We make electronics production machines in small numbers and sell them through dealers, who install and service them with ordinary tools. Lamp factories ask for an in-line surface-mount pick and place machine for LED panels, tube boards and strips. Their boards carry the same LED hundreds of times, in straight rows, all lying the same way. General-purpose machines are too slow for this work and too short for the boards.

The machine stands between other line machines. It takes each board from the conveyor before it, fills it and hands it on. One operator loads tape, clears jams and changes board width. Opening a guard must stop all motion. It runs two shifts in a normal indoor workshop. Where a target can't be held for every board, we want to know for which.

| Target or limit | Value |
|---|---|
| Volume | 120 a year |
| Peak output, full-width panels in regular rows | 200,000 LEDs an hour |
| Placing repeatability | 0.05 mm |
| LED pitch within a row | 12 mm and up |
| Board width, length | 100 to 330 mm, up to 1200 mm |
| Board thickness | 0.5 to 5 mm |
| Board with its carrier | up to 5 kg |
| Line's transport height | 920 mm |
| Board edge free of parts | 5 mm each side |
| 8 mm tapes loaded at once | 60 or more |
| Length along the line | 3000 mm at most |
| Width, operator's panel in any position | 2900 mm at most |
| Mass | 1700 kg |
| Supply | 380 V, three-phase, 50 Hz, 6 kW |
| Compressed air | 4 to 6 bar |

The designer's answer:

**1. Fifty-six LEDs a second: place whole rows**

200,000 an hour is 56 a second, so a head with one nozzle would have 18 ms per part. The LEDs lie in rows and keep their tape orientation, so a head can pick a row, carry it across and set it down without turning anything. Rear feeders face the other way, so their reels must hold the LEDs taped half a turn round. Seventeen nozzles at 19 mm span 304 mm, which fits a 330 mm panel. Four such heads place 68 parts a cycle. At 1.1 s a cycle that is 68 × 3600 / 1.1 = 222,000 an hour.

**2. Move the board along, the heads across**

A gantry travelling over a still board would have to accelerate its beams. One beam with its welded pads is about 110 kg; the platform with conveyor and board is estimated at 72 kg. So the board moves along the line and the heads only cross it.

The platform runs on two size 20 rails with a 25 × 50 ball screw. 1 m/s is 1200 rpm; a 20 mm lead would need 3000 rpm, and this screw whips at an estimated 1560. The 3.18 N·m servo gives 2π × 3.18 × 0.9 / 0.05 = 360 N, or 5 m/s² for the platform alone; its peak of 1080 N covers the turning parts too. A 120 mm step takes 2√(0.12/5) = 0.31 s, less than a head's crossing.

**3. Two heads on each beam**

Two beams stand back to back, each with two carriages. One head picks while its neighbour places. The heads on the front beam cross one way while those on the rear beam cross the other, so their reactions largely cancel.

The crossing is 468 mm. In 0.375 s it needs 4 × 0.468 / 0.375² = 13.3 m/s², or 240 N for an 18 kg head, with a peak speed of 2.5 m/s. Over the cycle that is 240 × √(0.75/1.1) = 198 N effective, against 220 N rated and 600 N peak. A 50 mm lead screw at 1560 rpm stops at 1.3 m/s. Belts would need a separate run for each carriage. Iron-core linear motors let both carriages share one line of magnets, and a read head on each carriage reads its place from a scale on the beam.

**4. Stopping a head that has lost control**

At 3 m/s a head carries 81 J, and its motor adds 600 × 0.025 = 15 J. A 100 J shock absorber takes these 96 J at each end of travel only while a head stays under 18.9 kg; the 18 kg is an estimate, so one must be weighed. Right and left carriages strike in separate lanes above and below the magnets, so each can pass the other's stop and reach the whole board width.

**5. Any pitch from 10 mm**

Fixed holes would tie the machine to one pitch. The spindles are clamped in a slot instead; their 8 mm hexagon fittings measure 9.2 mm over the corners, so 10 mm works. All 17 fit up to 19.2 mm. One 400 W servo with a brake lifts the row on a 12 × 10 screw. It gives about 700 N; the row with its bar, under 2 kg, needs 60 N at 20 m/s² with its weight.

**6. Hold the board by its top**

If boards rested on a fixed table, the placing height would change with thickness. Here two blades press the edges up against lips 6 mm above the belt. A 5 mm board passes under with 1 mm to spare, and a 0.5 mm board needs 9.5 of the 10 mm stroke. Lip and blade stay within the free 5 mm edge.

Four air cylinders lift one steel table, which carries the blades and 30 magnetic support pins. Under a narrow board both blades stand on one side of the table, so four posts in long bushes keep it level. The moving rail runs on two ball-bushed rods. Two linked Tr12 × 3 screws drive it, and they lock themselves.

**7. 1200 mm boards in 3000 mm**

With 1415 mm of platform travel the front rows reach all of a 1200 mm board; the rear rows reach 815 mm. The other 385 mm would make the machine about 3085 mm long. Instead the belts carry the board on to a second stop, and the mark camera finds it again.

**8. Tape in, tape out**

Each head has its own bank beside the board, with 31 slots at 19 mm. At that pitch one stroke picks all 17. The shelf sets feeder height, and a pin on the feeder enters the locating plate and sets its place across. Spent tape turns down behind the bank and slides out under the shelf.

**9. A frame that keeps its shape**

The base is welded from 76.2 mm square tube with 25.4 mm plates on top. It is stress-relieved before its seats are faced, because welding would pull finished seats out of true. The beams are hollow sections; solid ones would worsen a mass that is already over its limit.

**10. Leads, guards and access**

Each head's leads and hoses run in an energy chain above the beam. One more chain under the deck serves the conveyor. Drives, power and air units sit on three trays that slide out of the base. Two hoods open 60° and three panes lift out of the lids.

Hood switches, pane switches and light curtains in the mouths order a quick stop. A head at 3 m/s stands after 18 × 3 / 600 = 0.09 s and 135 mm of braking; the response of switch, relay and drive comes on top.

**Making, at 120 a year**

- Frame, uprights and beams: sawn sections and plasma-cut plate, welded, stress-relieved, then faced and drilled. Only the seats are faced.
- Brackets, lift bars and guide bars: 6061 milled from plate in two set-ups.
- Conveyor rails, deck and carriage plates: 6061 cut to outline by laser, with only seats and counterbores milled.
- Covers: laser-cut and bent DC01, powder-coated. Each hood is two welded halves, as our brake takes 1250 mm.
- Lids: 304 sheet, bump-bent and brushed.
- Bought: rails, screws, motors, drives, cylinders, absorbers, valves, nozzles, cameras, chains and controls, mostly of catalogue kinds that dealers can replace with hexagon keys, spanners and screwdrivers.

**Assembly**

1. Weld, stress-relieve, machine and paint the base; fit its feet.
2. Slide in the loaded trays.
3. Fit platform rails, screw, pedestals and servo, then runners, deck and conveyor.
4. Fit the bay panels, cameras and feeder banks.
5. Bolt and dowel uprights and beams; fit rails, magnets and scales.
6. Hang the carriages, slide each linear motor in from the beam's end on a plastic shim, and build up the heads.
7. Fit tape chutes, housings, lids, end covers, roof, hoods and console.
8. Push in the feeders; set pins, nozzle pitch and width.

**Check**

| Target | Verdict |
|---|---|
| 200,000 an hour | To be tested; 222,000 calculated at 19 mm pitch, with 17 feeders in each bank and a row spacing that divides the 450 mm between front and rear nozzles; with ordinary reels at the rear only the front heads can work, at 111,000, and boards up to 450 mm long also keep just one beam busy; averaged over a board, 200,000 needs a length of about 810 to 1010 mm |
| 0.05 mm | Missed as drawn: 1 mm of side play lets a 1200 mm board lie skew by 304 / 1200 = 0.25 mm over a row, shorter ones by more, and the heads can't turn. A side pusher must close the play; then to be tested |
| Pitch 12 mm | Met, from 10 mm |
| Board width and thickness | Met: rail stops at 100 and 330 mm; 0.5 to 5 mm within the clamps' stroke |
| Board length 1200 mm | Met; rear rows need the second stop |
| 5 kg board | Met by calculation: about 10 N drag a belt, 15 N available from its motor |
| 920 mm height, 5 mm edge | Met: belts at 920 mm, lips 5 mm over the edge; their screw holes give 0.25 mm of play, so they must be set by gauge |
| 60 tapes | Missed as built, with three feeders fitted; the four banks have room and power for 68, so 65 more must be delivered with each machine |
| Length | Met, 2704 mm over screw heads |
| Width | Met, 2620 mm at the console's widest |
| 1700 kg | Missed: estimated 1860 kg with three feeders, 9% over; the 65 more, at about 1.4 kg each, make it about 1950 kg, 15% over. Windows must be cut in the bed and wing plates, as far as stiffness allows; would the buyer accept the rest? |
| 380 V, 6 kW | Voltage met; power to be measured, as a full 6 kVA transformer plus the 0.75 kW pump would exceed it |
| Air | Met: the table lifts with about 440 N at 4 bar, against about 250 N of weight with a board |
| Guards stop motion | To be tested; they aren't locked, so stopping time against reach decides |
| Two shifts | Not shown: in 16 h each head goes to and fro 16 × 3600 / 1.1 = 52,000 times; the life of chains, leads and guides has to be worked out |

Weak spots still open:

- At other pitches the row picks in turns, and a 100 mm board takes about five nozzles. Output falls in both cases. On a 1200 mm board a quarter of the rows have no partner 450 mm away and are placed at half the rate, which brings the average to about 178,000 an hour. The buyer must say whether that will do.
- At its second stop a 1200 mm board reaches up to 343 mm out of the exit, so the next conveyor must be clear: the controller has to wait for its ready signal.
- Two heads meeting at full speed bring at least 162 J to one 100 J absorber. The controller has to keep them apart; in case it fails, a larger absorber is needed there, for 162 + 15 = 177 J.

**Open feeder bays and the platform's hanger**

- In an emergency stop of the platform, the nut hanger's two screws are heavily loaded; that joint needs a test. If it fails the platform runs on, so the hanger needs a wider foot with four screws.
- Under the shut hoods the feeder bays are open from the locating plates at 922 mm up to the hood's edge at 1140 mm. A hand can reach the moving heads there, so a guard is still needed. Each hood must get an apron down to lid and feeders, with blanks in empty slots and fixed strips in the gaps beside each bank. Its gas springs and opening angle have to be worked out anew, as at 60° the apron's edge would hang at face height, and the nearest front pane needs its handle at the other end, out of the apron's swing.

None of the changes asked for above is in the model that follows yet; apron, blanks, strips, hanger, side pusher and the larger absorber hold up its release.

design.py (build123d, millimetres) builds the pieces and their assembly, and ends with product, the parts list, where each made piece names the folder of its shop programs. Part 1 of 6:

FILE: design.py
"""The origin lies on the floor under the middle of the cabinet; boards flow toward +y. Front pieces are drawn
and their rear twins are the same pieces turned half round."""

import math
from contextlib import contextmanager
from dataclasses import dataclass, replace

from build123d import *


# ---------------------------------------------------------------- stock
SHEET, THIN, THICK = 1.9, 1.52, 3.04  # 14, 16 and 11 gauge
THREE_SIXTEENTHS, QUARTER, THREE_EIGHTHS, HALF, FIVE_EIGHTHS, THREE_QUARTERS, INCH = 4.76, 6.35, 9.53, 12.7, 15.88, 19.05, 25.4
FACED, GROUND = 2, 0.5  # milled off a seat once its weldment is stress-relieved; ground off each face of a runner
LEAD_IN = 0.5
PITCH = {3: 0.5, 4: 0.7, 5: 0.8, 6: 1, 8: 1.25, 10: 1.5, 12: 1, 20: 2.5}  # M12 is the sensors' fine thread
CLEARANCE = {3: 3.4, 4: 4.5, 5: 5.5, 6: 6.6, 8: 9, 10: 11}
COUNTERBORE = {3: 6.5, 4: 8.5, 5: 9.5, 6: 11, 8: 14.5}
CLINCH_HOLE, LUG_T, LUG_REACH, LUG_D = 5.4, 1.7, 18.25, 5.5  # M4 clinch nut; ring terminal 6 mm2, M5
RIVET_HOLE, RIVET_HEAD = 6, 1  # M4 blind rivet nut

# ---------------------------------------------------------------- outside
HEIGHT, LENGTH = 1550, 2700
CABINET_X, CABINET_Y, POST_X, POST_TOP, POST_R = 1080, 390, 930, HEIGHT - INCH, 20
SKIRT_Z, SEAM_Z, BAY_Y, BAY_TOP = 115, 865, 370, 665
HOUSING_X, LEAN, LEAN_Z, OVERHANG = 300, 8, 685, 98
FRONT_NOSE = 1618
REAR_NOSE = LENGTH - FRONT_NOSE
CHIN_Z, CHIN_R, SIDE_TOP = 632, 48, 946
LID_TOP, LID_EDGE, LID_R = 1002, 932, 28
MOUTH_W, MOUTH_H, MOUTH_R, MOUTH_Z = 480, 86, 36, 936
RECESS_X, RECESS_Z, RECESS_W, RECESS_H, RECESS_D = -112, 311, 134, 100, 60
VENT_L, VENT_W, VENT_PITCH, VENT_ROW, VENT_Z = 76, 8, 92, 33, 360
PANE_W, PANE_L, PANE_T, PANE_R = 380, 560, 5, 30
PANE_SWITCH_X, PANE_TAG_X, SWITCH_H = (183, 208), 170, 13
FRONT_PANES, REAR_PANES = (-1295, -690), (-725,)
FRONT_VENTS, REAR_VENTS = ((-1217, 1), (-659, -1)), ((-675, -1),)
FRONT_SCREWS, REAR_SCREWS = (-1417, -937, -457), (-880, -457)
HANDLE_PITCH, HANDLE_H, HANDLE_D, HANDLE_IN = 96, 42, 16, 22
HOOD_X, HOOD_Y, HOOD_EDGE, HOOD_R, HOOD_SWING = 926, 420, 1140, 16, 60
WINDOW, WINDOW_X, WINDOW_Z, WINDOW_R, WINDOW_T, WINDOW_LAP = (836, 300), HOOD_X / 2, 1352, 12, 4, 14
BAR_H, CHEEK_BAND, CHEEK_STRIP = 31.75, 64, 36
ROOF_W, ROOF_X = 203.2, 955
HINGE_Y, HINGE_Z, HINGE_X, HINGE_LEAF = -104, HEIGHT + 6, [side * HOOD_X / 2 + u for side in (-1, 1) for u in (-300, 300)], 4
STRUT_FOOT, STRUT_HEAD, EYE_W, BOSS_L, STRUT_X = (-358, 1235), (-283, 1505), 12, 8, 909
STRIP_X, STRIP_W, STRIP_Z, STOP_Z, BUTTON_HOLE = 1007, 84, (888, 1481), 1428, 22.3
RIGHT_BUTTONS = {"Start button": 1343, "Pause button": 1281, "Reset button": 1219, "Power button": 1157, "Lamp button": 920}
LEFT_BUTTONS = dict(list(RIGHT_BUTTONS.items())[:3])
AIR_Z, MAINS_Z, INLET_HOLE = 330, 270, 20.5
MAIN_SWITCH_Z, MAIN_SWITCH_L, EARTH_Y, EARTH_Z = 760, 54, -120, 260
TOWER_AT, TOWER_D, TOWER_STEM, TOWER_LENS = (1035, -125, POST_TOP), 48, 130, 54
GROMMET_AT, GROMMET_HOLE = (-354, 1068), 26
WALL_HOLE = 22
LINTEL_Z, LAMP_L = 1432, 950
HATCH, HATCH_AT, HATCH_LAP, HATCH_VENTS = (970, 364), (-940, 385), 22, ((-1190, 1), (-690, -1))  # to the drives and the computer, on the left side
CURTAIN_X, CURTAIN_Z, CURTAIN_W, CURTAIN_D, CURTAIN_EAR = 248, (890, 975), 14, 20, 40  # inside each mouth

# ---------------------------------------------------------------- base
TUBE, TUBE_R, LOW_Z, HIGH_Z = 76.2, 9.5, 160, 610
FRAME_X = HOUSING_X - SHEET
LONG_X = FRAME_X - TUBE / 2
WING_Y = BAY_Y - SHEET - TUBE / 2
END_X = CABINET_X - SHEET - TUBE / 2
FRAME_FRONT, FRAME_REAR = OVERHANG + SHEET - FRONT_NOSE, REAR_NOSE - OVERHANG - SHEET
BENTS = (FRAME_FRONT + TUBE / 2, -WING_Y, WING_Y, FRAME_REAR - TUBE / 2)
END_POST_Y, OUTER_FOOT_X, PAD = 245, 899, 170
FRAME_BOTTOM, TRAY_Z, FRAME_TOP = LOW_Z - TUBE / 2, LOW_Z + TUBE / 2, HIGH_Z + TUBE / 2
TRAY_TOP, TABLE = TRAY_Z + QUARTER, FRAME_TOP + INCH - FACED
BED_X, WING_X, WING_HALF, HOLD_DOWN_D = 280, (300, 1025), 350, 6.6
STAY, STAY_Y, STAY_TOP = 38.1, 312, 1440
RISER_X, WIRE_WAY_X = 420, 975  # where the cables leave the base
FOOT_D, FOOT_H, STUD_TOP = 100, 36, 135

# ---------------------------------------------------------------- size 20 and miniature 15 profile guides
RAIL_W, RAIL_H, RAIL_PITCH, RAIL_SINK, BLOCK_H, BLOCK_HOLES = 20, 17.5, 60, 8.5, 30, (36, 32)
MINI_W, MINI_H, MINI_PITCH, MINI_SINK, MINI_BLOCK_H, MINI_HOLES = 15, 10, 40, 4.5, 16, (20, 25)
BUFFER_D, BUFFER_H, DATUM_W, DATUM_H = 16, 30, 8, 2  # a rail is pushed against its datum edge before it is screwed down
# A head of 18 kg at 3 m/s brings 81 J and its motor adds 15 J; a shock absorber takes that in 25 mm at about 4.8 kN.
SHOCK_D, SHOCK_PITCH, SHOCK_L, SHOCK_STROKE, SHOCK_CAP, SHOCK_H, SHOCK_NUT = 20, 1.5, 110, 25, 10, 24, (24, 6)
SHOCK_NOSE, MEETING_NOSE = 5, 35  # how far its body stands out of the bracket, on the beam and between two heads
DOG_L, DOG_W, DOG_H, DOG_PITCH, SHOCK_FOOT, SHOCK_POST = 76, 28, 32, 48, 7, 20
X_HOME_OUT = 4  # leaves 2 between switch and dog

# ---------------------------------------------------------------- platform
# The front rows reach all of a 1200 board, the rear rows 815 of it; for the rest, the belts carry it on to a second stop, with its front end out of the exit.
PLATFORM_ENDS, PLATFORM_AT = (-975, 440), -960
Y_RAIL_X, Y_RAIL_L, Y_RAIL_MID, Y_BLOCK_Y = 130, 2020, -268, 250
Y_LEAD, Y_MOTOR_L = 50, 135  # 1200 rpm at 1 m/s; the screw bears 1560 before it whips
Y_AXIS_H, Y_HOME_X = 45, 52
# At each end the platform presses in the rod of a shock absorber; past the place where boards are handed over, it can overrun until it meets the absorber's body.
Y_SHOCK_X, Y_SHOCK_L, Y_SHOCK_STROKE, Y_SHOCK_NOSE, Y_OVERRUN = 50, 73, 15, 26, 4
Y_AXIS = TABLE + Y_AXIS_H
RUNNER, RUNNER_L = 63.5, 700
RUNNER_H = RUNNER - 2 * GROUND
DECK_Z = TABLE + BLOCK_H + RUNNER_H
DECK_TOP, DECK_X, DECK_Y = DECK_Z + HALF, 230, 400
Y_REACH = INCH / 2 + Y_OVERRUN + Y_SHOCK_NOSE
Y_FRONT_SEAT, Y_REAR_SEAT = PLATFORM_ENDS[0] - Y_REACH, PLATFORM_ENDS[1] + Y_REACH
Y_MOTOR_SEAT = Y_REAR_SEAT + 130
LOOP_X, LOOP_Y, DECK_WAY_Y, SERVO_WAY, BED_HOLE = 196, -270, -120, (75, 800), 50  # where cables pass the bed and the deck
LOOP, TROUGH_Y, TROUGH_H = (56, 22), (-1320, -305), 25  # the energy chain's width and height, and the trough that it lies in

# ---------------------------------------------------------------- conveyor at the SMEMA transport height
BELT_Z, LIP_Z, WIDTHS, WIDTH_AT, BOARD_PLAY = 920, 926, (100, 330), 300, 1
FIXED_X = -(WIDTHS[1] + BOARD_PLAY) / 2
MOVING_X = FIXED_X + WIDTH_AT + BOARD_PLAY
SIDE_RAIL_Y, SIDE_RAIL_Z, RAIL_LEAD_IN = 632, (810, LIP_Z - QUARTER), (3, 20)
PULLEY_Y, PULLEY_D, BELT_T, BELT_X, WEAR_T = 610, 40, 1, (0.3, 3.3), 3.42
PULLEY_Z = BELT_Z - BELT_T - PULLEY_D / 2
SHAFT_Z, ROD_Y, SCREW_Y, STEPPER_Y, POST_SEAT, WIDTH_LEAD = 835, 332, 276, -150, 200, 3
HTD_D, HTD_L = 27.9, 17  # HTD 3M, 30 teeth
CYLINDER_Y, CYLINDER_Z, CYLINDER_X, CYLINDER_H, ROD_OUT, STROKE = 325, 815, 13, 52, 6, 10
FINGER_Y, FINGER_GAP, LIP_OVER = 604, 10, 5  # lip and blade keep to the board's free edge of 5, as SMEMA asks
BLADE_X, BLADE_T, BLADE_Y, BLADE_LOW, BLADE_LEG_Y, BLADE_LEG, BLADE_GUIDE_Z = 3.6, 1.21, 580, 866, 302, 26, 870
# One table lifts both blades and the support pins, whose tips are level with the blades: a board of any thickness lies flat.
PIN_H, SUPPORT, SUPPORT_T, PINS_MID, PINS_PITCH, PINS = 124, (327, 1120), 6, -15, (80, 120), (3, 10)
SUPPORT_TOP = LIP_Z - STROKE - PIN_H
SUPPORT_Z, LIFTER_X = SUPPORT_TOP - SUPPORT_T, Y_RAIL_X - RUNNER / 2 - CYLINDER_X
LIFTER_Z = SUPPORT_Z - CYLINDER_H - ROD_OUT
# Four posts keep the table level under a narrow board, whose blades both stand on one side of it.
TABLE_POST_AT, TABLE_POST_L, TABLE_BUSH_L, BALL_BUSH_L = (82, 260), 85, 70, 37
ROD_TOP = CYLINDER_Z + CYLINDER_H + ROD_OUT

# ---------------------------------------------------------------- gantry
BEAM_X, BEAM_W, BEAM_H, BEAM_R, BEAM_GAP, BEAM_Z = 928, 76.2, 228.6, 14, 20, 1125
BEAM_FRONT, BEAM_MID = -BEAM_GAP - BEAM_W, -BEAM_GAP - BEAM_W / 2
BEAM_SEAT, CAP_T = (200, 1), INCH - FACED  # the beam's ends are faced where they lie on the uprights
BEAM_BOTTOM, BEAM_TOP = BEAM_Z - BEAM_H / 2 + BEAM_SEAT[1], BEAM_Z + BEAM_H / 2
UPRIGHT_X, UPRIGHT, CAP, CAP_HOLE_X, CAP_DOWEL_Y = 830, (101.6, 152.4), (180, 200), 75, 76
X_RAIL_Z, X_RAIL_L, X_BLOCK_X, RAIL_PAD_W, TRACK_PAD_W = 85, 1840, 135, 44.45, 63.5
RAIL_PAD_T, TRACK_PAD_T = 19, 7
RAIL_SEAT, TRACK_SEAT = BEAM_FRONT - RAIL_PAD_T, BEAM_FRONT - TRACK_PAD_T
TRACK_L, TRACK_W, TRACK_H, AIR_GAP, LANE_Z = 600, 58, 10, 0.8, 47.5
SCALE_Z, READER_X = X_RAIL_Z + 16, 70  # beyond the upper rail, 79 from the magnets, out of their stray field
TRAVERSE = (-30, 720)  # a right-hand head; a left-hand head has the mirror of it
WALL_X, WALL_Z = 800, (1190, 1520)
CHAIN, CHAIN_X, CHAIN_TOP, CHAIN_HEEL = (74, 26), 345, 1400, 30  # the energy chain's width and height
CHAIN_END, CHAIN_LINK, CHAIN_FOOT = 150, 30, 3  # so much of each end never bends

# ---------------------------------------------------------------- module
HEADS = {"front right": (0, 1, 540), "front left": (0, -1, -710), "rear left": (180, 1, 450), "rear right": (180, -1, -450)}  # turn, hand, place on the beam
# The row lifts as one, and parts keep the way they lie in the tape. Each spindle is clamped in a slot, and is set to the board's pitch over the set-up camera:
# from 10 to 19.2 for all 17, wider with fewer. At the feeders' pitch, as drawn, one stroke picks the whole row; at another, it picks in turns.
NOZZLES, NOZZLE_PITCH, NOZZLE_Y, TIP_Z, LIFT = 17, 19, -225, 944, (-20, 5)
ROW_SLOT_L, ROW_SLOT_W, GUARD_SLOT_W = 314, 5.3, 6.6  # the lift rails alone guide the row: the guide bar's slot only catches a knocked spindle
PLATE_X, PLATE_TOP, PLATE_BACK = 200, 1330, RAIL_SEAT - BLOCK_H
PLATE_FRONT = PLATE_BACK - HALF
GUIDE_TOP, BAR_FRONT = 990, -237
GUIDE_Z, LIFT_Z = GUIDE_TOP - HALF, GUIDE_TOP + BUFFER_H - LIFT[0]
LIFT_BACK, LIFT_T, EAR_H, EAR_X = PLATE_FRONT - MINI_BLOCK_H, 19, 38, 162
Z_RAIL_X, Z_RAIL_L, Z_RAIL_MID, Z_AXIS_Y, Z_LEAD = 184, 120, 1055, -193, 10
Z_BEARING_SEAT, Z_MOTOR_SEAT, Z_BUFFER_X = 1095, 1174, 100
COLLAR_TOP = GUIDE_Z - LIFT[1]
SPINDLE_D, SPINDLE_BORE, SPINDLE_THREAD, SPINDLE_NUT, FITTING_GRIP = 5.97, 2.5, 8, 4.7, 5
MEETING_X, MEETING_Z = 160, 1282  # of the shock absorber and the dog between two heads
VALVE_Z, VALVE_X, SPACER_L, VALVE_D, VALVE_H = 1195, 178, 75, 28, 56
BOARD_AT, BOARD_SIZE, BOARD_HOLES, BOARD_GAP = (118, 1282), (130, 70), (120, 60), 10
BOARD_PLUGS = {"bus": (40, 25), "gauges": ((-40, 25), (-24, 25)), "valves": ((-42, -26), (34, -26))}
COVER_Y, COVER_Z, GAUGE_X, GAUGE_Z, GAUGE_HOLE = -275, (1090, 1338), (-160, 100), 1255, 31
MARK_AT = (-184, -213)  # on the head's inner end, so that it reaches x = -214, past the fixed rail
CAMERA_AT, CAMERA_Z, STAND_T = (262, NOZZLE_Y), 860, THREE_SIXTEENTHS

# ---------------------------------------------------------------- feeder bays
BANK_X, SHELF_X, SHELF_TOP, SHELF_Y, COLUMNS = 600, 295, 830, (-470, -172.7), 31
SHELF_Z, LOCATOR_TOP, PIN_Z, SOCKET_Z = SHELF_TOP - INCH, 922, (843, 909), 876
LEG_X, LEG_Y, SLOT_END, SLOT_W, SLOT_DEPTH, KEEL_Y = 283, (-335, -195), -345, 6.2, 6, -385
CATCH_Y, CATCH_DEPTH = (-434, -426), 10  # the groove that the feeders' latches drop into
EDGE_BAR_TOP, EDGE_BAR_H = 823, 44.45
BIN_Y, BIN_Z, BIN_WINDOW = -400, (588, 765), (530, 76, 708)
# Reels, and the bins for film and spent tape, stand on a trolley before each bay, which is no part of the machine.
CHUTE_X, CHUTE_Y, CHUTE_KNEE, CHUTE_LIP, CHUTE_HEEL = 294, -126, 918, (-156, 940), -102
SLIDE_X, SLIDE_TOP, SLIDE_KNEE, FUNNEL_Z, FUNNEL_D = 262, 790, -270, (800, 905), 15
FEEDERS, FEEDER_W, FEEDER_FLOOR, TAPE_Z = 3, FIVE_EIGHTHS, 3, 925.5  # three feeders are fitted; a full load is 17 in each bank
SPROCKET_TEETH, SPROCKET_T, GUIDE_T, TAPE_GAP = 45, 0.76, 0.76, 0.25  # the guide rides on tape of 0.3 to 1.1, drawn down by a magnet
GUIDE_Y, GUIDE_PIVOT, GUIDE_STOP_R, GUIDE_SWING, MAGNET_AT, MAGNET = (-250, -180), (-300, 917), 20, 20, (-4.7, -190), (4, 3)
CHANNEL, CHANNEL_W, CHANNEL_FLOOR = ((-580, 857), (-470, 857, 60), (-350, 921)), 5.3, -1.5  # the tape's way up from the tail
LATCH_PIVOT, LATCH_T, LATCH_NOSE, LATCH_ROOF, LATCH_TAIL, TOOTH_Z = (-525, 838), 2.66, (-424, 847), 852, -604, 821.5
SPRING_Y, SPRING_D, SPRING_WIRE, SPRING_COILS, SPRING_L, SPRING_FREE, PLUG = -445, 5.2, 0.5, 8, 15, 20, (8, 14, 26)
TAPE_PITCH, POCKET_OFF, POCKET_W, POCKET_DEPTH, POCKET_END = 4, 3.5, 4.76, 2.6, -335  # 8 mm tape to IEC 60286-3, holes 1.5
SPROCKET_R = SPROCKET_TEETH * TAPE_PITCH / math.tau
INDEX_AT, PEEL_AT, GEARBOX = (-215, TAPE_Z - SPROCKET_R), (-548, 913), (62, 22, 9)
LEAD_GROOVE, INDEX_LEAD_Y, PINCH_D, PINCH_W, PEEL_SLOPE, HUB_OUT, PILOT_D = 7, -250, 8, 4, 40, 0.5, 4
PEEL_D, PEEL_W, CORD, NIP = 28, 4, 1.5, 0.25  # O-ring 25 x 1.5

# ---------------------------------------------------------------- console, about its pivot
PIVOT, CONSOLE_TURN, PIVOT_BAR, PIVOT_BLOCK_Z, ARM_H = (1108, -STAY_Y), 18, (44.45, 38.1), (1110, 1184), 31.75
CONSOLE_X, CONSOLE_BACK, CONSOLE_FACE, CONSOLE_LIP = (42, 382), 22, -43, -190
CONSOLE_TOP, CONSOLE_KNEE, CONSOLE_BOTTOM, DESK_SLOPE = 1442, 1143, 1026, 30
CONSOLE_T, CONSOLE_R, SCREEN, SCREEN_Z, MOUSE_Z = 2.66, 22, (296, 218), 1296, 922
CONSOLE_BAR, MONITOR_H, SCREEN_GAP = (7.938, 31.75), 240, 0.5
CONSOLE_SWING, SWING_PIN_R, PIVOT_SUNK, CONSOLE_INLET, MOUSE_TRAY_TOP = (-35, 25), 17.5, 16, (-30, 1060), 1110
CONSOLE_INSIDE = (CONSOLE_X[0] + CONSOLE_T, CONSOLE_X[1] - CONSOLE_T)
CONSOLE_BARS = (CONSOLE_INSIDE[0] + CONSOLE_BAR[0] / 2, CONSOLE_INSIDE[1] - CONSOLE_BAR[0] / 2)
CONSOLE_MID, ARM_Z = sum(CONSOLE_X) / 2, PIVOT_BLOCK_Z[1] + 1

# ---------------------------------------------------------------- units in the base: tray, places, width, depth, height
UNITS = {
    "Traverse drive": ("front", [(x, -520) for x in (-135, -45, 45, 135)], 60, 160, 170),
    "Lift drive": ("front", [(x, -740) for x in (-135, -45, 45, 135)], 45, 150, 160),
    "Platform drive": ("front", [(-135, -960)], 65, 160, 160),
    "Stepper driver": ("front", [(x, -960) for x in (0, 65, 130)], 35, 118, 76),
    "Computer": ("front", [(0, -1235)], 330, 250, 130),
    "Drive fuses": ("front", [(182, -960)], 40, 160, 75),
    "Transformer": ("power", [(760, -130)], 240, 200, 230),
    "Main breaker": ("power", [(860, 190)], 72, 90, 75),
    "Branch breakers": ("power", [(928, 190)], 54, 90, 75),
    "Contactor": ("power", [(760, 190), (690, 190), (760, 60), (690, 60)], 45, 80, 90),
    "Safety relay": ("power", [(610, 190)], 68, 100, 115),
    "Power supply": ("power", [(530, -140)], 115, 215, 50),
    "Feeder supply": ("power", [(470, 54)], 150, 85, 125),
    "Fuse block": ("power", [(420, -140)], 45, 120, 75),
    "IO module": ("power", [(500, 190)], 120, 100, 50),
    "Earth bar": ("power", [(930, -205)], 14, 180, 28),
    "Vacuum pump": ("air", [(760, 40)], 190, 360, 200),
    "Air regulator": ("air", [(560, -200)], 60, 110, 180),
    "Valve terminal": ("air", [(520, 190)], 110, 80, 60),
    "Dump valve": ("air", [(470, -200)], 50, 70, 90),
    "Feeder fuses": ("air", [(430, 10)], 45, 80, 75),
}
UNIT_FOOT, UNIT_EAR, FAN_AT = 3, 10, (925, 0)
TRAY_EARTHS = {"front": (-170, -1080), "air": (640, -270), "power": (600, 20)}

UP, DOWN, RIGHT, LEFT, BACK, FRONT = (Vector(v) for v in ((0, 0, 1), (0, 0, -1), (1, 0, 0), (-1, 0, 0), (0, 1, 0), (0, -1, 0)))
ORIGIN, CUT, HALF_TURN = [Vector()], Mode.SUBTRACT, Rot(0, 0, 180)


# ================================================================ patterns and features
def both(*sizes):
    return [side * size for size in sizes for side in (-1, 1)]


def row(middle, pitch, count):
    return [middle + pitch * (k - (count - 1) / 2) for k in range(count)]


def span(size, middle=0):
    return middle - size / 2, middle + size / 2


def grid(*axes):
    xs, ys, zs = (a if isinstance(a, (list, tuple)) else [a] for a in axes)
    return [Vector(x, y, z) for x in xs for y in ys for z in zs]


def ring(pcd, z, angles=(45, 135, 225, 315)):
    return [Vector(pcd / 2, 0, z).rotate(Axis.Z, a) for a in angles]


def facing(point, way, x=None):
    """A place at the point whose z looks along way."""
    return Plane(point, x_dir=x, z_dir=way).location


def point_at(place, point):
    return (place * Pos(Vector(point))).position


def way_at(place, way):
    return point_at(place, way) - place.position


def block(x, y, z, mode=Mode.ADD):
    with Locations(tuple(sum(a) / 2 for a in (x, y, z))):
        Box(*(abs(a[1] - a[0]) for a in (x, y, z)), mode=mode)


def pegs(points, way, d, length, mode=Mode.ADD):
    with Locations(*[facing(p, way) for p in points]):
        Cylinder(d / 2, length, align=(Align.CENTER, Align.CENTER, Align.MIN), mode=mode)


def holes(points, way, d, depth):
    pegs(points, way, d, depth, CUT)


def tapped(points, way, d, depth):
    """Blind threads, with the core hole that runs on under the tap."""
    holes(points, way, d, depth)
    holes(points, way, round(d - PITCH[d], 1), depth + 2 * PITCH[d])


def seats(points, way, d, depth):
    """Fitted bores with their lead-in."""
    holes(points, way, d, depth)
    with Locations(*[facing(p, way) for p in points]):
        Cone(d / 2 + LEAD_IN, d / 2, LEAD_IN, align=(Align.CENTER, Align.CENTER, Align.MIN), mode=CUT)


def reamed(points, way, d, depth):
    """Blind seats that end in the drill's point."""
    holes(points, way, d, depth)
    with Locations(*[facing(p + way * depth, way) for p in points]):
        Cone(d / 2, 0, 0.3 * d, align=(Align.CENTER, Align.CENTER, Align.MIN), mode=CUT)


def outline(*corners):
    """A sketch through (u, v) corners; a third number rounds that corner."""
    with BuildSketch() as sketch:
        Polygon(*[c[:2] for c in corners], align=None)
        for corner in corners:
            if len(corner) > 2 and corner[2]:
                fillet(sketch.vertices().sort_by_distance((*corner[:2], 0))[0], corner[2])
    return sketch.sketch


def panels(width, height, radius, *middles):
    """A sketch of rounded rectangles; a radius of half the narrow side gives slots."""
    with BuildSketch() as sketch:
        with Locations(*(middles or [(0, 0)])):
            if 2 * radius >= min(width, height):
                SlotOverall(max(width, height), min(width, height), rotation=90 * (height > width))
            else:
                RectangleRounded(width, height, radius)
    return sketch.sketch


def folded(t, *corners):
    """The section of a bent sheet: corners along one face, the metal to their left, inside radius t or a corner's third number."""
    points = [Vector(*c[:2]) for c in corners]
    runs = [(b - a).normalized() for a, b in zip(points, points[1:])]
    near, far = [], []
    for corner, point, before, after in zip(corners, points, runs[:1] + runs, runs + runs[-1:]):
        turn, r = before.cross(after).Z, corner[2] if len(corner) > 2 else t
        radii = (0, 0) if abs(turn) < 1e-9 else (r + t, r) if turn > 0 else (r, r + t)
        across = point + UP.cross(before + after) * (t / (1 + before.dot(after)))
        near.append((point.X, point.Y, radii[0]))
        far.append((across.X, across.Y, radii[1]))
    return outline(*near, *far[::-1])


def slab(sketch, axis, ends, mode=Mode.ADD):
    """Extrudes a sketch of (y, z), (x, z) or (x, y) between two places on the axis."""
    low, high = sorted(ends)
    plane = {"x": Plane.YZ.offset(low), "y": Plane.XZ.offset(-high), "z": Plane.XY.offset(low)}[axis]
    extrude(plane * sketch, amount=high - low, dir=plane.z_dir, mode=mode)


def lathe(*corners, mode=Mode.ADD):
    """Revolves (diameter, z) corners about z."""
    revolve(Plane.XZ * outline(*[(c[0] / 2, *c[1:]) for c in corners]), Axis.Z, mode=mode)


def box_tube(width, height, wall, radius, axis, ends, middle=(0, 0)):
    slab(panels(width, height, radius, middle), axis, ends)
    slab(panels(width - 2 * wall, height - 2 * wall, radius - wall, middle), axis, ends, CUT)


def hexagon(across, ends, mode=Mode.ADD):
    slab(outline(*[(p.X, p.Y) for p in ring(across / math.cos(math.pi / 6), 0, range(0, 360, 60))]), "z", ends, mode)


@dataclass(frozen=True)
class Bolts:
    """Like screws: points on the face that they draw shut, out toward their heads, grip from there to under the head."""
    kind: str
    d: int
    length: int
    grip: float
    points: list
    out: Vector

    @property
    def seats(self):
        return [p + self.out * self.grip for p in self.points]

    def at(self, place):
        return replace(self, points=[point_at(place, p) for p in self.points], out=way_at(place, self.out))

    def clear(self, sink=0):
        holes(self.points, self.out, CLEARANCE[self.d], self.grip)
        if sink:
            holes(self.seats, self.out, COUNTERBORE[self.d], sink)

    def tap(self, through=0):
        if through:
            holes(self.points, -self.out, self.d, through)
        else:
            tapped(self.points, -self.out, self.d, self.depth)

    def clinch(self, sheet):
        """The holes of their clinch nuts."""
        holes(self.points, -self.out, CLINCH_HOLE, sheet)

    def sockets(self):
        """The threads of a bought part."""
        holes(self.points, -self.out, self.d, self.depth)

    @property
    def depth(self):
        return math.ceil(self.length - self.grip + 1.5 * PITCH[self.d])


def half_width(z):
    """Of the conveyor housing's outside, whose sides lean in."""
    return HOUSING_X - max(z - LEAN_Z, 0) * math.tan(math.radians(LEAN))


def lid_corners(inset):
    """Across the lid, right to left, inset from the housing's outside."""
    top = LID_TOP - THIN
    x = lambda z: half_width(z) - inset / math.cos(math.radians(LEAN))
    return [(x(LID_EDGE), LID_EDGE), (x(top), top, LID_R), (-x(top), top, LID_R), (-x(LID_EDGE), LID_EDGE)]


def vents(middle, hand):
    return panels(VENT_L, VENT_W, VENT_W / 2, *[(u, z) for k, z in enumerate(row(VENT_Z, VENT_ROW, 6)) for u in row(middle + hand * (-1) ** k * VENT_PITCH / 4, VENT_PITCH, 4)])


# ================================================================ places of parts in their modules
WINDOWS = [(x, WINDOW_Z) for x in both(WINDOW_X)]
NOZZLE_X = row(0, NOZZLE_PITCH, NOZZLES)
COLUMN_X = row(0, NOZZLE_PITCH, COLUMNS)
FEEDER_X = [BANK_X + x for x in COLUMN_X[:FEEDERS]]
Y_FRONT = facing((0, Y_FRONT_SEAT, Y_AXIS), FRONT, LEFT)
Y_REAR = facing((0, Y_REAR_SEAT, Y_AXIS), BACK, RIGHT)
Y_MOTOR = facing((0, Y_MOTOR_SEAT, Y_AXIS), BACK, RIGHT)
Y_NUT = facing((0, INCH / 2, Y_AXIS), FRONT, RIGHT)  # on the platform
Z_BEARING, Z_MOTOR = Pos(0, Z_AXIS_Y, Z_BEARING_SEAT), Pos(0, Z_AXIS_Y, Z_MOTOR_SEAT)
Z_AXIS_H = PLATE_FRONT - Z_AXIS_Y
FIXED_RAIL, MOVING_RAIL = Pos(FIXED_X, 0, 0), Pos(MOVING_X, 0, 0) * HALF_TURN  # a rail's inner face is its x = 0
BANK = Pos(BANK_X, 0, 0)
LOOP_FIXED = Pos(LOOP_X, TROUGH_Y[1] - 10, TABLE) * Rot(0, 0, -90)
LOOP_MOVING = facing((LOOP_X, DECK_WAY_Y - 40, DECK_Z), DOWN, FRONT)  # on the platform
CHAIN_FIXED = {hand: facing((hand * CHAIN_X, BEAM_MID, BEAM_TOP), UP, RIGHT * hand) for hand in (1, -1)}
CHAIN_MOVING = {hand: facing((-hand * CHAIN_HEEL, BEAM_MID, CHAIN_TOP), UP, RIGHT * hand) for hand in (1, -1)}  # on the head
CONSOLE = Pos(*PIVOT, 0) * Rot(0, 0, CONSOLE_TURN)
DESK_RUN = CONSOLE_FACE - CONSOLE_LIP
DESK_EDGE = CONSOLE_KNEE - DESK_RUN * math.tan(math.radians(DESK_SLOPE))
DESK = Pos(CONSOLE_MID, CONSOLE_FACE - DESK_RUN / 2, (CONSOLE_KNEE + DESK_EDGE) / 2) * Rot(DESK_SLOPE, 0, 0)
LEANING = Vector(1, 0, 0).rotate(Axis.Y, -LEAN)
STRUT_L = math.dist(STRUT_FOOT, STRUT_HEAD)
STRUT_STROKE = ((Vector(0, STRUT_HEAD[0] - HINGE_Y, STRUT_HEAD[1] - HINGE_Z).rotate(Axis.X, -HOOD_SWING) + Vector(0, HINGE_Y, HINGE_Z)) - Vector(0, *STRUT_FOOT)).length - STRUT_L

# ================================================================ screws; those on heads, platform, conveyor, feeders and hoods go in with medium threadlocker
# base
HOUSING_BOLTS = {nose: Bolts("Button", 5, 10, SHEET, grid(FRAME_X, ys, (LOW_Z, HIGH_Z)), RIGHT) for nose, ys in ((FRONT_NOSE, FRONT_SCREWS), (REAR_NOSE, REAR_SCREWS))}
BAY_BOLTS = Bolts("Button", 5, 10, SHEET, grid((340, 890), SHEET - BAY_Y, LOW_Z), FRONT)  # the bin's lip holds the panel's top edge
SKIRT_BOLTS = Bolts("Button", 5, 10, SHEET, grid(CABINET_X - SHEET, both(END_POST_Y), (218, 518)), RIGHT)
END_BOLTS = Bolts("Button", 5, 10, SHEET, grid(CABINET_X - SHEET, both(STAY_Y), (900, 1410)), RIGHT)
FRONT_TRAY_BOLTS = Bolts("Button", 5, 12, QUARTER, grid(both(150), BENTS[:2], TRAY_Z), UP)
WING_TRAY_BOLTS = Bolts("Button", 5, 12, QUARTER, grid((420, 820), both(WING_Y), TRAY_Z), UP)
UNIT_BOLTS = {name: Bolts("Button", 5, 8, UNIT_FOOT, grid(0, both(depth / 2 + UNIT_EAR), 0), UP) for name, (_, _, _, depth, _) in UNITS.items()}
FAN_BOLTS = Bolts("Button", 5, 8, UNIT_FOOT, grid(0, both(70), 0), UP)
EARTH_BOLTS = Bolts("Button", 5, 8, LUG_T, ORIGIN, UP)
HATCH_BOLTS = Bolts("Button", 4, 16, SHEET, grid(-HOUSING_X - RIVET_HEAD, row(HATCH_AT[0], 460, 3), row(HATCH_AT[1], HATCH[1] - 20, 2)), LEFT)
CHAIN_BOLTS = {size: Bolts("Button", 4, 8, CHAIN_FOOT, grid(CHAIN_LINK / 2 + 5, both(size[0] / 3 - 3), 0), UP) for size in (CHAIN, LOOP)}
TROUGH_BOLTS = Bolts("Button", 4, 8, THIN, grid(LOOP_X, row(-900, 400, 3), TABLE), UP)
LOOP_BOLTS = replace(CHAIN_BOLTS[LOOP], length=10, grip=CHAIN_FOOT + THIN)
# platform
Y_RAIL_HOLES = row(0, RAIL_PITCH, 34)
Y_RAIL_BOLTS = Bolts("Cap", 5, 16, RAIL_H - RAIL_SINK, grid(both(Y_RAIL_X), [Y_RAIL_MID + y for y in Y_RAIL_HOLES], TABLE), UP)
Y_FOOT_BOLTS = Bolts("Cap", 8, 30, 18, grid(both(81), Y_AXIS_H, INCH / 2), FRONT)
Y_MOTOR_FOOT_BOLTS = Bolts("Cap", 8, 30, 18, grid(both(60), Y_AXIS_H, THREE_QUARTERS / 2), FRONT)
Y_SUPPORT_BOLTS = Bolts("Cap", 6, 25, 12, ring(70, INCH), UP)
Y_FLOAT_BOLTS = replace(Y_SUPPORT_BOLTS, length=16, grip=4.5)
Y_MOTOR_BOLTS = Bolts("Cap", 6, 20, 8, ring(90, THREE_QUARTERS), UP)
Y_NUT_BOLTS = Bolts("Cap", 6, 25, 12, ring(60, INCH, (30, 150, 210, 330)), UP)
Y_HANGER_BOLTS = Bolts("Cap", 8, 25, HALF, grid(both(45), 0, DECK_Z), UP)
RUNNER_BOLTS = Bolts("Cap", 5, 12, QUARTER - GROUND, grid(both(BLOCK_HOLES[1] / 2), [y + u for y in both(Y_BLOCK_Y) for u in both(BLOCK_HOLES[0] / 2)], TABLE + BLOCK_H), UP)
DECK_BOLTS = Bolts("Cap", 6, 20, HALF, grid(0, both(60, 200), DECK_Z), UP)
FIXED_RAIL_BOLTS = Bolts("Cap", 6, 25, HALF, grid(FIXED_X - HALF / 2, both(100, 375), DECK_TOP), DOWN)
POST_MID = (ROD_Y + SCREW_Y) / 2
POST_BOLTS = Bolts("Cap", 6, 25, 14, grid(FIVE_EIGHTHS / 2, both(68), DECK_TOP), UP)
ROD_BOLTS = Bolts("Cap", 8, 16, 2, ORIGIN, UP)
# conveyor rail
LIP_BOLTS = Bolts("Button", 4, 16, QUARTER + SHEET, grid(-HALF / 2, row(0, 190, 7), SIDE_RAIL_Z[1]), UP)
STRIP_BOLTS = Bolts("Cap", 3, 16, HALF, grid(0, row(0, 330, 4), BELT_Z - 8), LEFT)
BELT_MOTOR = facing((-HALF, PULLEY_Y, PULLEY_Z), RIGHT, UP)
BELT_MOTOR_BOLTS = Bolts("Cap", 3, 12, HALF - 4, grid(both(15.5), both(15.5), 0), UP)  # NEMA 17
WIDTH_MOTOR = facing((0, STEPPER_Y, SHAFT_Z), LEFT, UP)
WIDTH_MOTOR_BOLTS = Bolts("Cap", 4, 16, 5, grid(both(23.57), both(23.57), 0), DOWN)  # NEMA 23
CYLINDER_BOLTS = Bolts("Cap", 4, 35, 2 * CYLINDER_X, grid(-CYLINDER_X, both(15), 10), RIGHT)
FINGER_BOLTS = replace(CYLINDER_BOLTS, length=45, grip=2 * CYLINDER_X + FINGER_GAP, points=[p + LEFT * FINGER_GAP for p in CYLINDER_BOLTS.points])
SUPPORT_BOLTS = Bolts("Cap", 4, 12, SUPPORT_T, grid(both(LIFTER_X), both(CYLINDER_Y), SUPPORT_Z), UP)
BUSH_BOLTS = Bolts("Cap", 4, 16, 6, ring(38, 0), UP)
TABLE_BUSH_BOLTS = replace(BUSH_BOLTS, kind="Button")
TABLE_POST_BOLTS = Bolts("Button", 8, 16, SUPPORT_T, grid(0, 0, SUPPORT_Z - DECK_TOP), UP)
LEAD_NUT_BOLTS = Bolts("Cap", 4, 16, 5, ring(28, 0, (0, 180)), UP)
# gantry
CAP_BOLTS = Bolts("Cap", 10, 40, CAP_T, grid(both(CAP_HOLE_X), both(BEAM_MID), 0), UP)
CAP_DOWELS = [Vector(-CAP_HOLE_X, CAP_DOWEL_Y, 0), Vector(CAP_HOLE_X, -CAP_DOWEL_Y, 0)]
BEAM_BOLTS = Bolts("Cap", 10, 40, CAP_T, grid(both(UPRIGHT_X - CAP_HOLE_X, UPRIGHT_X + CAP_HOLE_X), BEAM_MID, BEAM_BOTTOM), DOWN)
BEAM_DOWELS = grid([x - CAP_HOLE_X for x in both(UPRIGHT_X)], -CAP_DOWEL_Y, BEAM_BOTTOM)
X_RAIL_HOLES = row(0, RAIL_PITCH, 31)
X_RAIL_BOLTS = Bolts("Cap", 5, 16, RAIL_H - RAIL_SINK, grid(X_RAIL_HOLES, 0, 0), UP)
TRACK_BOLTS = Bolts("Cap", 4, 10, 5, grid(row(0, 60, 10), both(TRACK_W / 2 - 6), 0), UP)
SHOCK_BOLTS = Bolts("Button", 8, 16, SHOCK_FOOT, grid(both(DOG_PITCH / 2), 0, 0), UP)
DOG_BOLTS = replace(SHOCK_BOLTS, kind="Cap", length=35, grip=DOG_H - 9)
WALL_BOLTS = Bolts("Button", 5, 10, SHEET, grid(row(0, 500, 4), -BEAM_GAP, 1210), BACK)
# module
X_BLOCK_BOLTS = Bolts("Cap", 5, 12, HALF - 6, grid([x + u for x in both(X_BLOCK_X) for u in both(BLOCK_HOLES[0] / 2)], PLATE_BACK, [BEAM_Z + z + v for z in both(X_RAIL_Z) for v in both(BLOCK_HOLES[1] / 2)]), FRONT)
MOVER_BOLTS = Bolts("Cap", 5, 16, HALF - 5.5, grid(both(72), PLATE_BACK, row(BEAM_Z, 30, 2)), FRONT)
READER_BOLTS = Bolts("Cap", 3, 16, HALF - 4, grid(row(READER_X, 24, 2), PLATE_BACK, BEAM_Z + SCALE_Z), FRONT)
GUIDE_BOLTS = Bolts("Cap", 5, 25, HALF, grid(row(0, 140, 3), PLATE_FRONT, GUIDE_TOP - HALF / 2), BACK)
Z_RAIL_BOLTS = Bolts("Cap", 3, 12, MINI_H - MINI_SINK, grid(both(Z_RAIL_X), PLATE_FRONT, row(Z_RAIL_MID, MINI_PITCH, 3)), FRONT)
Z_BLOCK_BOLTS = Bolts("Cap", 3, 16, HALF, grid([x + u for x in both(Z_RAIL_X) for u in both(MINI_HOLES[1] / 2)], LIFT_BACK, row(LIFT_Z + EAR_H / 2, MINI_HOLES[0], 2)), FRONT)
Z_NUT_BOLTS = Bolts("Cap", 4, 16, 8, ring(32, 0, (30, 150, 210, 330)), UP)
Z_SUPPORT_BOLTS = Bolts("Cap", 4, 16, 6, ring(42, THREE_QUARTERS), UP)
Z_MOTOR_BOLTS = Bolts("Cap", 5, 16, 6, ring(70, HALF), UP)
Z_BEARING_FOOT_BOLTS = Bolts("Cap", 5, 25, 14, grid(both(40), Z_AXIS_H, THREE_QUARTERS / 2), FRONT)
Z_MOTOR_FOOT_BOLTS = Bolts("Cap", 5, 25, 14, grid(both(47), Z_AXIS_H, HALF / 2), FRONT)
VALVE_BOLTS = Bolts("Cap", 6, 16, 6, grid(both(VALVE_X), PLATE_FRONT - SPACER_L, VALVE_Z), FRONT)
BOARD_PLACE = facing((BOARD_AT[0], PLATE_FRONT - BOARD_GAP, BOARD_AT[1]), FRONT, RIGHT)
BOARD_BOLTS = Bolts("Cap", 3, 6, 1.6, grid(both(BOARD_HOLES[0] / 2), both(BOARD_HOLES[1] / 2), 0), UP)
BOARD_FEET = [point_at(BOARD_PLACE, p + DOWN * BOARD_GAP) for p in BOARD_BOLTS.points]
COVER_BOLTS = [Bolts("Button", 4, 10, THIN, grid(side * PLATE_X, PLATE_BACK - HALF / 2, (1140, 1310)), RIGHT * side) for side in (-1, 1)]
MAST_BOLTS = Bolts("Cap", 5, 12, THICK, grid(both(25), PLATE_BACK, 1300), BACK)
CAMERA_BOLTS = {grip: Bolts("Cap", 3, length, grip, ring(31, 0, (45, 225)), UP) for grip, length in ((HALF, 16), (STAND_T, 8))}
MARK_PLACE = facing((*MARK_AT, GUIDE_TOP), DOWN, RIGHT)
STAND_BOLTS = Bolts("Cap", 5, 12, STAND_T, grid(row(CAMERA_AT[0], 18, 2), CAMERA_AT[1] + 55, TABLE), UP)
# feeder bay, about the bank's middle
LEG_MID = LEG_X - THREE_QUARTERS / 2
LEG_BOLTS = Bolts("Cap", 8, 30, 18, grid(0, (LEG_Y[0] + 12, LEG_Y[1] + 16), TABLE), UP)
SHELF_BOLTS = Bolts("Cap", 6, 30, INCH - 7, grid(0, (LEG_Y[0] + 45, LEG_Y[1] - 15), SHELF_Z), UP)
LOCATOR_BOLTS = Bolts("Cap", 6, 25, HALF, grid(row(0, 160, 4), SHELF_Y[1], SHELF_Z + INCH / 2), BACK)
EDGE_BAR_BOLTS = Bolts("Cap", 6, 16, QUARTER, grid(both(273), SHELF_Y[0], SHELF_Z + 8), FRONT)
BIN_BOLTS = [Bolts("Button", 5, 10, SHEET, grid(side * LEG_X, (-290, -230), 735), RIGHT * side) for side in (-1, 1)]
CHUTE_BOLTS = Bolts("Button", 5, 10, SHEET, grid(both(200), CHUTE_HEEL - 10, TABLE), UP)
SLIDE_BOLTS = replace(CHUTE_BOLTS, points=grid(both(SLIDE_X - 25), SLIDE_KNEE - 25, TABLE))
SOCKET_BOLTS = Bolts("Cap", 4, 12, 4, grid(both(290), SHELF_Y[1] + HALF, SOCKET_Z - 24), BACK)
GEARBOX_BOLTS = Bolts("Button", 3, 6, FEEDER_FLOOR, grid((16, 44), 0, 0), DOWN)
WHEEL_BOLTS = Bolts("Button", 3, 5, SPROCKET_T, ring(10, 0, (0, 180)), UP)
PEEL_WAY = BACK.rotate(Axis.X, -PEEL_SLOPE)
PINCH_AT = Vector(0, *PEEL_AT) + UP * ((PEEL_D + PINCH_D) / 2 - NIP)  # level with the tape guide; it presses the film into the tyre
GEARBOXES = [facing((FEEDER_FLOOR - FEEDER_W / 2, *at), RIGHT, way) for at, way in ((INDEX_AT, FRONT), (PEEL_AT, PEEL_WAY))]
GUIDE_PINS = grid(-FEEDER_W / 2, (GUIDE_PIVOT[0], GUIDE_PIVOT[0] + GUIDE_STOP_R), GUIDE_PIVOT[1])  # the guide's pivot and its stop
CHANNEL_BOLTS = Bolts("Button", 3, 6, GUIDE_T, [Vector(FEEDER_W / 2, -562, 876), Vector(FEEDER_W / 2, -408, 860)], RIGHT)
PLUG_BOLTS = Bolts("Button", 3, 8, (FEEDER_W - PLUG[0]) / 2, grid(-PLUG[0] / 2, SHELF_Y[1] - PLUG[1] / 2, row(SOCKET_Z, 17, 2)), LEFT)
# covers
NOSE_BOLTS = Bolts("Button", 4, 10, SHEET, grid(both(77), SHEET, LID_TOP - THIN - HALF / 2), FRONT)
LID_BOLTS = [Bolts("Button", 4, 8, THIN, grid(side * half_width(939), -400, 939), Vector(side * LEANING.X, 0, LEANING.Z)) for side in (-1, 1)]
PANE_STUDS = grid(sum(PANE_SWITCH_X) / 2, both(24), 0)
CURTAIN_STUDS = grid(0, 0, (CURTAIN_Z[0] - 12, CURTAIN_Z[0] - 30))
NOSE_EARTH, BAY_EARTH, HATCH_EARTH = Vector(120, OVERHANG, 330), Vector(450, -BAY_Y, 330), Vector(-HOUSING_X - RIVET_HEAD - SHEET, *HATCH_AT)
HANDLE_BOLTS = Bolts("Button", 5, 12, PANE_T, grid(both(HANDLE_PITCH / 2), 0, 0), DOWN)
ROOF_BOLTS = Bolts("Cap", 4, 10, THREE_SIXTEENTHS, grid(both(ROOF_X - 12), both(60), POST_TOP), UP)
HINGE_BOLTS = [Bolts("Button", 4, 10, HINGE_LEAF, grid([x + u for x in HINGE_X for u in both(18)], HINGE_Y + side * 22, HEIGHT), UP) for side in (-1, 1)]
BAR_BOLTS = Bolts("Button", 5, 12, SHEET, grid([x + u for x in both(WINDOW_X) for u in row(0, 400, 3)], -HOOD_Y, HOOD_EDGE + BAR_H / 2), BACK)
LAMP_AT = (0, -215, HEIGHT - SHEET)
LAMP_BOLTS = Bolts("Button", 4, 8, SHEET, grid(both(WINDOW_X), LAMP_AT[1] + 14, LAMP_AT[2]), UP)
REST_AT, GUARD_AT = (-200, HEIGHT - SHEET - CHEEK_BAND - BUFFER_D / 2), (-150, HEIGHT - SHEET - CHEEK_BAND - 15)
GUARD_WAY = (GUARD_AT[0] + 45, GUARD_AT[1] - 10)  # for the leads of hood switch and lamp
GUARD_BOLTS = Bolts("Cap", 4, 20, SWITCH_H, grid(POST_X, row(GUARD_AT[0], 22, 2), GUARD_AT[1]), LEFT)
TOWER_BOLTS = Bolts("Button", 4, 10, 4, ring(50, 0, (90, 210, 330)), UP)
# console
PIVOT_BOLTS = Bolts("Cap", 6, 55, PIVOT_BAR[0] + SHEET, grid(CABINET_X - SHEET, -STAY_Y, (1120, 1138)), RIGHT)
ARM_BOLTS = Bolts("Cap", 6, 25, CONSOLE_T + CONSOLE_BAR[0], grid(CONSOLE_X[0], 0, row(ARM_Z + ARM_H / 2, 16, 2)), RIGHT)
MONITOR_BOLTS = [Bolts("Button", 4, 8, CONSOLE_T, grid(x, CONSOLE_FACE + 16, row(SCREEN_Z, 140, 2)), RIGHT * side) for side, x in zip((-1, 1), CONSOLE_INSIDE)]
KEYBOARD_BOLTS = Bolts("Button", 4, 8, CONSOLE_T, grid(both(130), 0, 0), DOWN)
CONSOLE_BOLTS = Bolts("Button", 4, 10, CONSOLE_T, grid(CONSOLE_BARS, CONSOLE_BACK, row(1230, 165, 3)), BACK)

MOUSE_TRAY_BOLTS = Bolts("Button", 4, 10, THICK, grid(row(CONSOLE_MID, 240, 2), CONSOLE_BACK + CONSOLE_T, 1048), BACK)


def turned(bolts):
    return bolts.at(HALF_TURN)


def mirrored(bolts):
    flip = lambda v: Vector(-v.X, v.Y, v.Z)
    return replace(bolts, points=[flip(p) for p in bolts.points], out=flip(bolts.out))


# ================================================================ base
def make_long_tube():
    with BuildPart() as tube:
        box_tube(TUBE, TUBE, QUARTER, TUBE_R, "y", (FRAME_FRONT, FRAME_REAR))
        holes(grid(0, BENTS, -TUBE / 2), UP, 22, TUBE)  # room for the feet's studs, and vents for the posts
        holes(grid(TUBE / 2, [*FRONT_SCREWS, *(-y for y in REAR_SCREWS)], 0), LEFT, 5, QUARTER)
    return tube.part


def make_cross_tube():
    with BuildPart() as tube:
        box_tube(TUBE, TUBE, QUARTER, TUBE_R, "x", span(2 * LONG_X - TUBE))
        holes(grid(both(FRONT_TRAY_BOLTS.points[0].X), 0, TUBE / 2), DOWN, 5, QUARTER)
    return tube.part


def make_wing_tube():
    with BuildPart() as tube:
        box_tube(TUBE, TUBE, QUARTER, TUBE_R, "x", (FRAME_X, END_X + TUBE / 2))
        holes(grid(OUTER_FOOT_X, 0, -TUBE / 2), UP, 22, TUBE)
        holes(grid([p.X for p in WING_TRAY_BOLTS.points[::2]], 0, -TUBE / 2), UP, 5, TUBE)
        holes(grid([p.X for p in BAY_BOLTS.points], -TUBE / 2, 0), BACK, 5, QUARTER)
    return tube.part


def make_end_tube():
    with BuildPart() as tube:
        box_tube(TUBE, TUBE, QUARTER, TUBE_R, "y", span(2 * WING_Y - TUBE))
        holes(grid(-TUBE / 2, 0, 0), RIGHT, 7, QUARTER)  # vent
        EARTH_BOLTS.at(Pos(0, EARTH_Y, TUBE / 2)).tap(QUARTER)
    return tube.part


def make_frame_post():
    with BuildPart() as post:
        box_tube(TUBE, TUBE, QUARTER, TUBE_R, "z", (TRAY_Z, HIGH_Z - TUBE / 2))
        holes(grid(TUBE / 2, 0, [p.Z for p in SKIRT_BOLTS.points[:2]]), LEFT, 5, QUARTER)
    return post.part


def make_cover_stay():
    with BuildPart() as stay:
        box_tube(STAY, STAY, QUARTER, 8, "z", (FRAME_TOP, STAY_TOP))
        holes(grid(STAY / 2, 0, [p.Z for p in END_BOLTS.points[:2]]), LEFT, 5, QUARTER)
        holes(grid(STAY / 2, 0, [p.Z for p in PIVOT_BOLTS.points]), LEFT, 6, QUARTER)
    return stay.part


def make_foot_pad():
    with BuildPart() as pad:
        slab(panels(PAD, PAD, 4, ((TUBE - PAD) / 2, (TUBE - PAD) / 2)), "z", (0, INCH))
        holes(ORIGIN, UP, 20, INCH)
    return pad.part


CAMERA_CORNERS = [Location(), Pos(-2 * CAMERA_AT[0], 0, 0), HALF_TURN, HALF_TURN * Pos(-2 * CAMERA_AT[0], 0, 0)]
Y_HOME, BED_WAYS = Vector(Y_HOME_X, PLATFORM_ENDS[0] + 10, TABLE), grid(LOOP_X, LOOP_Y, TABLE) + grid(*SERVO_WAY, TABLE)
BED_Y, DATUM_X = (FRAME_FRONT + 20, FRAME_REAR - 20), -Y_RAIL_X - RAIL_W / 2
BED_HOLD_DOWNS, WING_HOLD_DOWNS = grid(both(180), row(Y_RAIL_MID, 700, 4), TABLE + FACED), grid(row(655, 275, 3), both(250), TABLE + FACED)  # for the screws that hold a plate while it is faced


def make_bed_plate():
    with BuildPart() as bed:
        slab(panels(2 * BED_X, BED_Y[1] - BED_Y[0], 10, (0, sum(BED_Y) / 2)), "z", (FRAME_TOP, TABLE))
        block((DATUM_X - DATUM_W, DATUM_X), BED_Y, (TABLE, TABLE + DATUM_H))
        holes(BED_WAYS, DOWN, BED_HOLE, INCH)
        for bolts in (Y_RAIL_BOLTS, Y_FOOT_BOLTS.at(Y_FRONT), Y_FOOT_BOLTS.at(Y_REAR), Y_MOTOR_FOOT_BOLTS.at(Y_MOTOR), TROUGH_BOLTS, LOOP_BOLTS.at(LOOP_FIXED), *(STAND_BOLTS.at(c) for c in CAMERA_CORNERS)):
            bolts.tap()
        holes([Y_HOME], DOWN, 12, INCH)
        holes(BED_HOLD_DOWNS, DOWN, HOLD_DOWN_D, INCH)
    return bed.part


def make_wing_plate():
    with BuildPart() as wing:
        slab(panels(WING_X[1] - WING_X[0], 2 * WING_HALF, 10, (sum(WING_X) / 2, 0)), "z", (FRAME_TOP, TABLE))
        slab(panels(220, 120, 30, (RISER_X + 40, 0)), "z", (FRAME_TOP, TABLE), CUT)
        holes(grid(WIRE_WAY_X, both(200), TABLE), DOWN, 46, INCH)
        holes(WING_HOLD_DOWNS, DOWN, HOLD_DOWN_D, INCH)
        CAP_BOLTS.at(Pos(UPRIGHT_X, 0, TABLE)).tap(INCH)
        seats([p + Vector(UPRIGHT_X, 0, TABLE) for p in CAP_DOWELS], DOWN, 8, INCH)
        for corner in (BANK, HALF_TURN * Pos(-BANK_X, 0, 0)):
            for x in both(LEG_MID):
                LEG_BOLTS.at(corner * Pos(x, 0, 0)).tap()
            CHUTE_BOLTS.at(corner).tap()
            SLIDE_BOLTS.at(corner).tap()
    return wing.part


def tray(which, width, depth, middle, bolts):
    with BuildPart() as sheet:
        slab(panels(width, depth, 8, middle), "z", (TRAY_Z, TRAY_TOP))
        bolts.clear()
        for name, (on, places, *_) in UNITS.items():
            for place in places * (on == which):
                UNIT_BOLTS[name].at(Pos(*place, TRAY_TOP)).tap(QUARTER)
        if which != "front":
            FAN_BOLTS.at(Pos(*FAN_AT, TRAY_TOP)).tap(QUARTER)
        EARTH_BOLTS.at(Pos(*TRAY_EARTHS[which], TRAY_TOP)).tap(QUARTER)
    return sheet.part


def make_drive_tray():
    return tray("front", 420, BENTS[1] - BENTS[0] + 40, (0, sum(BENTS[:2]) / 2), FRONT_TRAY_BOLTS)


def make_power_tray():
    return tray("power", 580, 2 * WING_HALF, (670, 0), WING_TRAY_BOLTS)


def make_air_tray():
    return tray("air", 580, 2 * WING_HALF, (670, 0), WING_TRAY_BOLTS)


# ================================================================ brackets of the ball screws: the bore along z, the foot toward +y
def bracket(half, top, thick, bore, feet, unit, absorbers=()):
    foot, toe = feet.points[0].Y, abs(feet.points[0].X) + feet.d + 2
    ear = foot - feet.grip
    with BuildPart() as plate:
        side = [(toe, foot), (toe, ear, 2), (half, ear, 6), (half, -top, 5)]
        slab(outline(*side, *[(-c[0], *c[1:]) for c in side[::-1]]), "z", (0, thick))
        seats(grid(0, 0, thick), DOWN, bore, thick)
        unit.tap(thick)
        feet.clear()
        if absorbers:
            holes(absorbers, UP, SHOCK_D, thick)
    return plate.part


def make_screw_pedestal():
    return bracket(65, 40, INCH, 57.02, Y_FOOT_BOLTS, Y_SUPPORT_BOLTS, grid(Y_SHOCK_X, 0, 0))  # FK20 and FF20 pilot


def make_motor_pedestal():
    return bracket(44, 42, THREE_QUARTERS, 70.02, Y_MOTOR_FOOT_BOLTS, Y_MOTOR_BOLTS)  # 80 mm servo flange


def make_bearing_bracket():
    return bracket(27, 25, THREE_QUARTERS, 34.02, Z_BEARING_FOOT_BOLTS, Z_SUPPORT_BOLTS)  # FK10 pilot


def make_motor_bracket():
    return bracket(34, 32, HALF, 50.02, Z_MOTOR_FOOT_BOLTS, Z_MOTOR_BOLTS)  # 60 mm servo flange


def make_nut_hanger():
    with BuildPart() as hanger:
        top = DECK_Z - Y_AXIS
        slab(outline((64, top), (-64, top), (-64, -32, 6), (64, -32, 6)), "z", (0, INCH))
        seats(grid(0, 0, INCH), DOWN, 47.5, INCH)  # the nut finds the screw's line in this play before it is screwed tight
        Y_NUT_BOLTS.tap(INCH)
        Y_HANGER_BOLTS.at(Y_NUT.inverse()).tap()
    return hanger.part


# ================================================================ platform and conveyor, about the platform's middle
SECOND_STOP = -NOZZLE_Y - PLATFORM_ENDS[1]  # a long board's tail comes to this sensor; the mark camera then finds the board anew
BOARD_SENSORS = grid(FIXED_X + 75, (-380, SECOND_STOP, 380), DECK_TOP)
LIFTERS = [Pos(LIFTER_X - Y_RAIL_X, y, LIFTER_Z) * HALF_TURN for y in both(CYLINDER_Y)]  # on a runner
TABLE_GUIDES = [Pos(p) for p in grid(*map(both, TABLE_POST_AT), DECK_TOP)]
RUNNERS = [Pos(Y_RAIL_X, 0, 0), HALF_TURN * Pos(Y_RAIL_X, 0, 0)]
DECK_WINDOW_Y, MOTOR_WAY = 130, Vector(FIXED_X + 24, STEPPER_Y + 55)
FINGER_X = CYLINDER_X + FINGER_GAP
FINGER = Pos(FINGER_X, FINGER_Y, CYLINDER_Z)
BLADE_GUIDES = grid(0, both(BLADE_LEG_Y), BLADE_GUIDE_Z)


def make_runner():
    with BuildPart() as runner:
        box_tube(RUNNER, RUNNER, QUARTER, 8, "y", span(RUNNER_L), (0, DECK_Z - RUNNER_H / 2))
        block(span(2 * RUNNER), span(RUNNER_L), (DECK_Z - RUNNER_H, DECK_Z), Mode.INTERSECT)
        RUNNER_BOLTS.clear()
        holes([Vector(p.X, p.Y, DECK_Z) for p in RUNNER_BOLTS.points], DOWN, 9.5, QUARTER)  # for the screws and the key
        DECK_BOLTS.tap(QUARTER)
        for place in LIFTERS:
            CYLINDER_BOLTS.at(place).tap(QUARTER)
    return runner.part


def make_deck():
    with BuildPart() as deck:
        slab(panels(2 * DECK_X, 2 * DECK_Y, 10), "z", (DECK_Z, DECK_TOP))
        slab(panels(170, 130, 15, *[(0, y) for y in both(DECK_WINDOW_Y)]), "z", (DECK_Z, DECK_TOP), CUT)
        slab(panels(2 * (LIFTER_X + CYLINDER_X) + 8, 56, 8, *[(0, y) for y in both(CYLINDER_Y)]), "z", (DECK_Z, DECK_TOP), CUT)
        slab(panels(36, 56, 8, (LOOP_X, DECK_WAY_Y)), "z", (DECK_Z, DECK_TOP), CUT)
        CHAIN_BOLTS[LOOP].at(LOOP_MOVING).tap(HALF)
        for bolts in (Y_HANGER_BOLTS, FIXED_RAIL_BOLTS, *(DECK_BOLTS.at(Pos(x, 0, 0)) for x in both(Y_RAIL_X))):
            bolts.clear()
        for y in both(POST_MID):
            POST_BOLTS.at(Pos(POST_SEAT, y, 0)).tap(HALF)
        holes(BOARD_SENSORS, DOWN, 12, HALF)
        seats([place.position for place in TABLE_GUIDES], DOWN, 28.02, HALF)
        for place in TABLE_GUIDES:
            TABLE_BUSH_BOLTS.at(place).tap(HALF)
    return deck.part
